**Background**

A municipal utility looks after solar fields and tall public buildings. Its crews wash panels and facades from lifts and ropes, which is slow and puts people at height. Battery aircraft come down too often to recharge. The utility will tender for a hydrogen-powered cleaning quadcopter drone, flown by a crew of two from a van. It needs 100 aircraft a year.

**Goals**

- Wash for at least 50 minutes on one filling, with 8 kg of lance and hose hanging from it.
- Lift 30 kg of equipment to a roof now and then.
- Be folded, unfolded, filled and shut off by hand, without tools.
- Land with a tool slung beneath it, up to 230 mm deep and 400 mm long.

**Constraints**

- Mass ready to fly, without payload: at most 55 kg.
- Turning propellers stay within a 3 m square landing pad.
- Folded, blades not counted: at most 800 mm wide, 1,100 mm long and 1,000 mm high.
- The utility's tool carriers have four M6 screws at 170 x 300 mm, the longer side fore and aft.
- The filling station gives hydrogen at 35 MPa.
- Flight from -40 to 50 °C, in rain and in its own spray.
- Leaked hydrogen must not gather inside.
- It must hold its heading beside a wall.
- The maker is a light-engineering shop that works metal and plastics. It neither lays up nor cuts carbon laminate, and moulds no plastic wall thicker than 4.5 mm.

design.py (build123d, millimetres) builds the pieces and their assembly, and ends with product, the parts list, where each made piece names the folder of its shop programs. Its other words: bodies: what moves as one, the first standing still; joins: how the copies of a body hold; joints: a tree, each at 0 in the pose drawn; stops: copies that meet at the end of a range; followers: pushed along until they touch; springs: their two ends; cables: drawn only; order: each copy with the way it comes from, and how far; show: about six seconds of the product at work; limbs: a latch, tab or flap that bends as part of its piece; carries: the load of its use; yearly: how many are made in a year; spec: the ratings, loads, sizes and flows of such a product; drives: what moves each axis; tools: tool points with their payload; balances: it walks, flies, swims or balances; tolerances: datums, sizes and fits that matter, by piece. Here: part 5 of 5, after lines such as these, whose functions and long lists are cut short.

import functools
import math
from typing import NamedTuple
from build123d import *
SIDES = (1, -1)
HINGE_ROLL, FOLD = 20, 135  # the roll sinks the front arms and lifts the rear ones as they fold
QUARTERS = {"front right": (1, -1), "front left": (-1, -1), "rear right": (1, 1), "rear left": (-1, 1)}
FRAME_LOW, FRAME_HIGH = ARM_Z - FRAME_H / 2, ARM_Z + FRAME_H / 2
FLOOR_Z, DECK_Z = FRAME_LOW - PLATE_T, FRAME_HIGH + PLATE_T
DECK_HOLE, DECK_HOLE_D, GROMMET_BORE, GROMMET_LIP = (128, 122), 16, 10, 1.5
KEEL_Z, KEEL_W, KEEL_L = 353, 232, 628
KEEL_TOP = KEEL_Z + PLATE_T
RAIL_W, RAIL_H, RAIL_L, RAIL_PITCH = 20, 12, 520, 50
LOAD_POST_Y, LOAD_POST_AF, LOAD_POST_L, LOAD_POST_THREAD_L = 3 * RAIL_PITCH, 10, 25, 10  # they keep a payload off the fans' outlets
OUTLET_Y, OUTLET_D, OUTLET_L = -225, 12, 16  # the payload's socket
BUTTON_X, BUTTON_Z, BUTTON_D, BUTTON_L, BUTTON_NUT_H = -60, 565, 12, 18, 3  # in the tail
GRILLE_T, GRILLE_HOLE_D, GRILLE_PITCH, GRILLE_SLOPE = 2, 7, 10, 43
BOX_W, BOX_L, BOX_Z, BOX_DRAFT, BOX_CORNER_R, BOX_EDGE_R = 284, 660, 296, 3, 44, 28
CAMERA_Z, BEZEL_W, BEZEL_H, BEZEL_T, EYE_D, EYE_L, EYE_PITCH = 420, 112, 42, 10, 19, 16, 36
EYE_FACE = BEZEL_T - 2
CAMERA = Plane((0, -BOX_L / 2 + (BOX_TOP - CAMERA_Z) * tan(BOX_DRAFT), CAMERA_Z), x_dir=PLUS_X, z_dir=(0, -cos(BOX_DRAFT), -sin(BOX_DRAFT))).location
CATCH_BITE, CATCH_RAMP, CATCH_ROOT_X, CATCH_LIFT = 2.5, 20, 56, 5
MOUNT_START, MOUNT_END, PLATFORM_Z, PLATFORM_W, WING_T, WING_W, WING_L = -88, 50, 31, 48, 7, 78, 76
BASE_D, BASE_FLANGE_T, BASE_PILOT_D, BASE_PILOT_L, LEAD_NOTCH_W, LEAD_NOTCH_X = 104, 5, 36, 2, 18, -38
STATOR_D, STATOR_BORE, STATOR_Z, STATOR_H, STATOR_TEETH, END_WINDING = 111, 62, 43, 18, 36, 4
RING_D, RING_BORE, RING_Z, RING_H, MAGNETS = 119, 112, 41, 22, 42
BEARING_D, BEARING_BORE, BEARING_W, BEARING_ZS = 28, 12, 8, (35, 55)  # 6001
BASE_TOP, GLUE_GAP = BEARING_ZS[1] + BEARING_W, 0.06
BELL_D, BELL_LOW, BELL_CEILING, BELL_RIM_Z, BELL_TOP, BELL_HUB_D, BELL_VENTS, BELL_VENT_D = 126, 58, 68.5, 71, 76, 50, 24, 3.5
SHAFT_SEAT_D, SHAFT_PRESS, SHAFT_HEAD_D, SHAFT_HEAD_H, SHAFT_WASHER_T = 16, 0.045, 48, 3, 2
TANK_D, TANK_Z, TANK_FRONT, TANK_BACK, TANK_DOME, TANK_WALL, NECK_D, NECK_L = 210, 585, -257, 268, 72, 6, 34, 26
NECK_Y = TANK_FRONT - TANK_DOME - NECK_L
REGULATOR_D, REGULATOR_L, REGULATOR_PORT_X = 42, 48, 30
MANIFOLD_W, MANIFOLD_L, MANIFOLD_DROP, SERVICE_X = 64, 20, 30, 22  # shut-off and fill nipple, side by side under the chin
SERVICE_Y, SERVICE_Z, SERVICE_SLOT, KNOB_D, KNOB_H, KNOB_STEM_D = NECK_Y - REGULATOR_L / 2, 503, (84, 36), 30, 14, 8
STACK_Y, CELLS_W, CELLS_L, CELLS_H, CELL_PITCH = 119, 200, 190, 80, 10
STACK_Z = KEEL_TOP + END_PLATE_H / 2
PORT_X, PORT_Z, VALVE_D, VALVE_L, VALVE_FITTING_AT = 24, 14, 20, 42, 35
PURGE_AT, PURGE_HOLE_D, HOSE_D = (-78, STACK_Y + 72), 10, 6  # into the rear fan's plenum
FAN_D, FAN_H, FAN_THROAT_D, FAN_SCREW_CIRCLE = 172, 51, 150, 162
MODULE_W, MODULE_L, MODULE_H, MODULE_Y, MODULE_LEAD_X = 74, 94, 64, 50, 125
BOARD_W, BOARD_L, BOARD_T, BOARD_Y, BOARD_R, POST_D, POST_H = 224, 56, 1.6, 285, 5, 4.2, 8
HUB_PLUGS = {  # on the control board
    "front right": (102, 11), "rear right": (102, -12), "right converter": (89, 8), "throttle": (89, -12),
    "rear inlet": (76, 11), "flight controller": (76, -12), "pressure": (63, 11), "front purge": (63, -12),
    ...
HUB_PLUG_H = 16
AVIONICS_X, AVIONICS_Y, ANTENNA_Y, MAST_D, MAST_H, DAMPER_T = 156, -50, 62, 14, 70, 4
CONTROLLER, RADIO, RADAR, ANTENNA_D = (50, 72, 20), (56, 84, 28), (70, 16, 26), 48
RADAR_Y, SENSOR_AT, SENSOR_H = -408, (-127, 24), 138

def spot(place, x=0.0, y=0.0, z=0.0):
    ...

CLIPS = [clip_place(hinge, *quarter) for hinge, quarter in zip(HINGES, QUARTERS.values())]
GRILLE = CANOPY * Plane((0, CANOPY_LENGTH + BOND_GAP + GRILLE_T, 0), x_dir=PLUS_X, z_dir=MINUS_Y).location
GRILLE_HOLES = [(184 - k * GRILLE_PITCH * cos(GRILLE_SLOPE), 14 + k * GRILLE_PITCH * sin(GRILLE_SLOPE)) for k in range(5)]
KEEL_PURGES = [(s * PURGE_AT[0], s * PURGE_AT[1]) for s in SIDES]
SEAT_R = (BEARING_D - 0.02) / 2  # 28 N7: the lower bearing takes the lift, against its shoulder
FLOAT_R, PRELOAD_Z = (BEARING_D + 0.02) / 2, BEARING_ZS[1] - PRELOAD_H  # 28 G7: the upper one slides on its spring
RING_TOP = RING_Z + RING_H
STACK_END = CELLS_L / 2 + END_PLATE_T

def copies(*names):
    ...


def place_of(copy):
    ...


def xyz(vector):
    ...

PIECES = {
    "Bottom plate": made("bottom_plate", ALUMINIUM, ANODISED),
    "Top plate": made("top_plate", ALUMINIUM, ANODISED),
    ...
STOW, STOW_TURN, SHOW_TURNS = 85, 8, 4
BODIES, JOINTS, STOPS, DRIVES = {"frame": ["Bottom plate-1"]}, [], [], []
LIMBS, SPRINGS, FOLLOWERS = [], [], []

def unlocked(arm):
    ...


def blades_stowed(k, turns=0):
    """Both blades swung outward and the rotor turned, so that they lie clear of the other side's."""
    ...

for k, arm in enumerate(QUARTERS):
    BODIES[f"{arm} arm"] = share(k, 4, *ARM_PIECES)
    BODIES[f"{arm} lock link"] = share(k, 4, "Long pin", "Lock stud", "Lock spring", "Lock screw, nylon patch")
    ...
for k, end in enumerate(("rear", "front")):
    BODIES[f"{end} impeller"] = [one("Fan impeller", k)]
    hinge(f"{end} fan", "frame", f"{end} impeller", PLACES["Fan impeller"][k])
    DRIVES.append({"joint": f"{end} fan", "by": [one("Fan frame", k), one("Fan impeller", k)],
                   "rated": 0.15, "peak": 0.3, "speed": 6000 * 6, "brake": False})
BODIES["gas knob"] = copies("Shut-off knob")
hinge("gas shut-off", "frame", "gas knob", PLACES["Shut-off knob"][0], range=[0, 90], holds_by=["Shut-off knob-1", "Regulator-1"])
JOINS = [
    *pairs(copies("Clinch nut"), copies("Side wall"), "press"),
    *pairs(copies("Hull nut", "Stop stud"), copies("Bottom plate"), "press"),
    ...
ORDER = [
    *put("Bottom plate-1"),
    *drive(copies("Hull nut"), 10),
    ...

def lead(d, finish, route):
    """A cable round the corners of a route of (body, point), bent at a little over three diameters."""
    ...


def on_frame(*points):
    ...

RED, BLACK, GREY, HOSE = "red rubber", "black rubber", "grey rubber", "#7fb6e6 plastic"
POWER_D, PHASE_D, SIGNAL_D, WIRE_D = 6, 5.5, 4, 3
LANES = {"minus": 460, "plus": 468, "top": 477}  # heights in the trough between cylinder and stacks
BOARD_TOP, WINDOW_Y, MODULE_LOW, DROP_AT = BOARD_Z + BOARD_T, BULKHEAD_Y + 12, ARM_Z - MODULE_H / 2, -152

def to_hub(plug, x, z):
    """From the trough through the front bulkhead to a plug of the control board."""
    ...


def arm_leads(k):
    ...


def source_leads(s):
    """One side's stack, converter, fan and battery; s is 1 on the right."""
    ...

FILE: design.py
def gas_lines():
    port_y, fitting_y, z = NECK_Y - REGULATOR_L / 3, STACK_Y + STACK_END + VALVE_FITTING_AT, STACK_Z + PORT_Z
    mouth, valve_y = PORT_X + VALVE_D / 2 + 3, STACK_Y + STACK_END + VALVE_L
    down = lambda s: ((s * REGULATOR_PORT_X, port_y, TANK_Z), (s * 52, port_y, TANK_Z), (s * 62, port_y + 26, TANK_Z - 6), (s * 108, -296, 548))
    lines = [
        lead(HOSE_D, HOSE, on_frame(*down(-1), (-112, -290, 500), (-112, -fitting_y, 455), (-112, -fitting_y, z), (-mouth, -fitting_y, z))),
        lead(HOSE_D, HOSE, on_frame(*down(1), (98, -290, 477), (98, 275, 477), (80, fitting_y, z), (mouth, fitting_y, z))),
    ]
    for s, (x, y) in zip(SIDES, KEEL_PURGES):
        beside, under = -s * (KEEL_W / 2 + 7), KEEL_Z - 26
        lines.append(lead(HOSE_D, HOSE, on_frame((-s * mouth, s * fitting_y, z), (beside, s * fitting_y, z), (beside, s * fitting_y, under),
                                                 (x, y, under), (x, y, KEEL_TOP + GROMMET_LIP))))
    for plug, s in (("front inlet", -1), ("front purge", 1)):
        px, py = HUB_PLUGS[plug]
        lines.append(lead(WIRE_D, BLACK, on_frame((s * PORT_X, -valve_y, z), (s * PORT_X, py - BOARD_Y, z), (px, py - BOARD_Y, z - 14),
                                                  (px, py - BOARD_Y, BOARD_TOP + HUB_PLUG_H))))
    for plug, s in (("rear inlet", 1), ("rear purge", -1)):
        route = on_frame((s * PORT_X, valve_y, z), (s * PORT_X, valve_y + 14, z), (s * 103, valve_y + 14, 457), (s * 103, 200, 457))
        lines.append(lead(WIRE_D, BLACK, route + to_hub(plug, s * 103, 457)))
    return lines


def signal_leads():
    plug_z = DECK_Z + DAMPER_T + CONTROLLER[2] / 2
    top = lambda plug, z: [(HUB_PLUGS[plug][0], HUB_PLUGS[plug][1] - BOARD_Y, h) for h in (z, BOARD_TOP + HUB_PLUG_H)]
    hole = lambda sx, sy, z: (sx * DECK_HOLE[0], sy * DECK_HOLE[1], z)
    leads = []
    for s, plug, size, socket, shift in ((1, "flight controller", CONTROLLER, -16, -2.2), (1, "throttle", CONTROLLER, 16, 2.2), (-1, "radio", RADIO, -16, 0)):
        x, front, beside = s * (AVIONICS_X + socket), AVIONICS_Y - size[1] / 2, Vector(shift, 0)
        route = on_frame((x, front, plug_z), (x, front - 8, plug_z), beside + hole(s, -1, plug_z + 2), beside + hole(s, -1, 484), (s * 112, -200, 470))
        leads.append(lead(SIGNAL_D, GREY, route + to_hub(plug, s * 112, 470)))
    foot_z, radio_back = DECK_Z + MAST_H + 4, AVIONICS_Y + RADIO[1] / 2
    for s, back in ((1, AVIONICS_Y + CONTROLLER[1] / 2), (-1, radio_back)):  # the right antenna's compass; the left antenna
        foot, x = (s * AVIONICS_X, ANTENNA_Y - ANTENNA_D / 2), s * (AVIONICS_X + 16)
        leads.append(lead(WIRE_D, BLACK, on_frame((*foot, foot_z), (foot[0], 26, foot_z), (x, 26, plug_z), (x, back, plug_z))))
    beside = Vector(0, 3.2)  # the right antenna, under the cylinder to the radio
    under = [hole(1, 1, foot_z), hole(1, 1, LANES["plus"]), beside + hole(-1, 1, LANES["plus"]), beside + hole(-1, 1, plug_z + 8)]
    leads.append(lead(WIRE_D, BLACK, on_frame((AVIONICS_X, ANTENNA_Y + ANTENNA_D / 2, foot_z), *under,
                                              (16 - AVIONICS_X, ANTENNA_Y, plug_z), (16 - AVIONICS_X, radio_back, plug_z))))
    beside, under = KEEL_W / 2 + 6, KEEL_Z - 18
    leads.append(lead(SIGNAL_D, GREY, on_frame((0, OUTLET_Y, BOX_Z + OUTLET_L), (0, OUTLET_Y, under), (30, -280, under), (beside, -280, under),
                                               (beside, -280, 398), *top("payload", 398))))
    sensor = (SENSOR_AT[0], SENSOR_AT[1] + 4, DECK_Z + 16)
    leads.append(lead(WIRE_D, GREY, on_frame(sensor, hole(-1, 1, sensor[2]), hole(-1, 1, 490), (-82, -180, 468)) + to_hub("hydrogen", -82, 468)))
    for plug, x in (("camera", 0), ("right lamp", EYE_PITCH), ("left lamp", -EYE_PITCH)):
        leads.append(lead(WIRE_D, BLACK, on_frame(spot(CAMERA, x, 0, EYE_FACE - EYE_L), spot(CAMERA, x, 0, EYE_FACE - EYE_L - 14), *top(plug, 396))))
    button = [spot(place_of("Power button-1"), z=z) for z in (-BUTTON_L, -BUTTON_L - 16)]
    for s, behind in ((-1, []), (1, [(-BUTTON_X, *tuple(button[1])[1:])])):
        pack = (s * MODULE_LEAD_X, -s * (MODULE_Y + 38))
        leads.append(lead(WIRE_D, BLACK, on_frame(*button, *behind, (s * 108, 300, 540), (s * 108, 300, 477), (s * 108, 130, 477),
                                                  (*pack, 500), (*pack, MODULE_LOW))))
    leads.append(lead(WIRE_D, GREY, on_frame((RADAR[0] / 2, RADAR_Y, FRAME_LOW + 14), (52, RADAR_Y, FRAME_LOW + 14),
                                             (76, -302, FRAME_LOW + 10), (76, -302, 470), *top("radar", 430))))
    gauge = (SERVICE_Y, TANK_Z - MANIFOLD_DROP + MANIFOLD_L / 2)
    return leads + [lead(WIRE_D, GREY, on_frame((MANIFOLD_W / 2, *gauge), (52, *gauge), (86, -298, FRAME_LOW + 14),
                                                (86, -298, 470), *top("pressure", 430)))]


def all_arms(values):
    return {joint: value for k, arm in enumerate(QUARTERS) for joint, value in values(k, arm).items()}


SHOW = [
    {"move": {**all_arms(lambda k, arm: {f"{arm} rotor": 360 * SHOW_TURNS}), "rear fan": 360 * SHOW_TURNS, "front fan": 360 * SHOW_TURNS},
     "seconds": 3, "steady": True},
    {"move": {**all_arms(lambda k, arm: {f"{arm} catch": CATCH_LIFT}), "gas shut-off": 90}, "seconds": 0.3},
    {"move": all_arms(lambda k, arm: {**blades_stowed(k, SHOW_TURNS), f"{arm} handle": 90}), "seconds": 0.8},
    {"move": all_arms(lambda k, arm: {**unlocked(arm), f"{arm} catch": 0}), "seconds": 0.3},
    # Arms fold in diagonal pairs or a side at a time: with only the front or only the rear pair in, it tips on a slope of 8 degrees.
    {"move": {"front right fold": FOLD, "rear left fold": FOLD}, "seconds": 1.2},
    {"move": {"front left fold": FOLD, "rear right fold": FOLD}, "seconds": 1.2},
]

TOLERANCES = {  # the motor's press fits, its bearing seats, and the two seats that set its air gap
    "Motor bell": {"general": "ISO 2768-mK", "datums": [[BELL_HUB_D / 2 - 2, 0, BELL_TOP], [SHAFT_SEAT_D / 2, 0, BELL_RIM_Z]],
                   "features": [{"at": [SHAFT_SEAT_D / 2, 0, BELL_RIM_Z], "size": "H6"},
                                {"at": [(RING_D + GLUE_GAP) / 2, 0, RING_TOP - 2], "size": "H7", "position": 0.05}]},
    "Motor shaft": {
        "general": "ISO 2768-mK", "datums": [[SHAFT_HEAD_D / 2 - 2, 0, BELL_TOP], [BEARING_BORE / 2, 0, BEARING_ZS[1]]],
        "features": [{"at": [(SHAFT_SEAT_D + SHAFT_PRESS) / 2, 0, BELL_RIM_Z], "size": "h6"},
                     {"at": [BEARING_BORE / 2, 0, BEARING_ZS[1]], "size": "js6"}],
    },
    "Motor base": {
        "general": "ISO 2768-mK", "datums": [[0, BASE_D / 2 - 2, PLATFORM_Z], [0, SEAT_R, BEARING_ZS[0]]],
        "features": [*[{"at": [0, r, z + BEARING_W / 2], "size": "JS7"} for r, z in zip((SEAT_R, FLOAT_R), BEARING_ZS)],
                     {"at": [0, (STATOR_BORE - GLUE_GAP) / 2, STATOR_Z + STATOR_H / 2], "size": "h7", "position": 0.05}],
    },
}

product = {
    "name": "Hydrogen fuel cell cleaning quadcopter drone",
    "yearly": 100,
    "pieces": PIECES,
    "bodies": BODIES,
    "joins": JOINS,
    "joints": JOINTS,
    "stops": STOPS,
    "drives": DRIVES,
    "limbs": LIMBS,
    "springs": SPRINGS,
    "followers": FOLLOWERS,
    "tools": [{"on": "Payload post, thread lock-1", "at": [0, 0, BOX_Z - RAIL_H - LOAD_POST_L], "payload_kg": 30}],  # amid the four posts
    "carries": [{"on": copies("Payload rail"), "newtons": 300}],
    "balances": True,
    "tolerances": TOLERANCES,
    # Hydrogen: cylinder, 35 MPa -> regulator, 0.07 MPa -> a 6 mm hose to each stack's inlet valve -> cells -> purge valve
    #   -> a hose into the fan's plenum, where the cooling air thins it and carries it out through the floor.
    #   The shut-off knob and the fill nipple stand out under the chin, and the thermal relief blows up its pipe through the canopy.
    # Stack rails: 45 to 70 V, 75 A each, from a cell pack's two collectors to its converter, which also reads its thermistor.
    # Bus: 54 V, 48 V under the highest load. Two converters (60 A each) and two 13S packs in parallel (200 A peak each, fused,
    #   floating at 4.15 V a cell) have a shrouded 150 A plug each on the power board. From there a 125 A fuse, a 150 A plug and two
    #   8 AWG leads feed each motor controller: 27 A in hover, 56 A with the full payload, 116 A peak. No fuse or plug carries all four arms' current.
    #   The leads end in ring lugs, which pass the bushes, on the controller's terminals.
    # On and off: the button in the tail has a pole and a lead for each pack's switch input; each pack starts and stops its converter.
    # Motors: three 10 AWG phase leads from each controller; no brake and no encoder. The controller also lights the position lamp.
    # Fans: 54 V, 2 A and a speed line, one four-core lead from each converter.
    # 12 V, 4 A: from either converter's auxiliary output, over three 3 A contacts a pole, a fuse and an ideal diode, to the control board.
    #   Each valve and lamp, the camera, radar, radio and payload socket has a fuse of its own.
    # 5 V, 1 A, twice: one for the flight controller alone, with its own diodes and store; one for the sensors and its second input.
    # Throttle: a PWM line from the flight controller to each motor controller, in the four-core lead that also carries CAN.
    # CAN: a star at 250 kbit/s, ended at its hub, to motor controllers, converters, radar, radio, payload and flight controller.
    # Stop: the button takes all four sources off the bus, and the inlet valves shut without current; in flight the transmitter disarms.
    "cables": [*[cable for k in range(4) for cable in arm_leads(k)], *source_leads(1), *source_leads(-1), *gas_lines(), *signal_leads()],
    "order": ORDER,
    "show": SHOW,
    "spec": {
        "grams": 41000,
        "volts": 54,
        "watts": 6000,
        "celsius": [-40, 50],  # in flight; stacks and packs have no heater, and are started warm
        "use": "outdoor",
        "rpm": 2300,
        "flows": [{"of": "air", "in": xyz(spot(GRILLE, *GRILLE_HOLES[2], GRILLE_T / 2)),
                   "out": [FAN_THROAT_D / 2 - 15, STACK_Y, BOX_Z + 4], "bore": 3}],
        "mates": [["Payload rail-1", "M6"], ["Payload post, thread lock-1", "M6"]],
    },
}
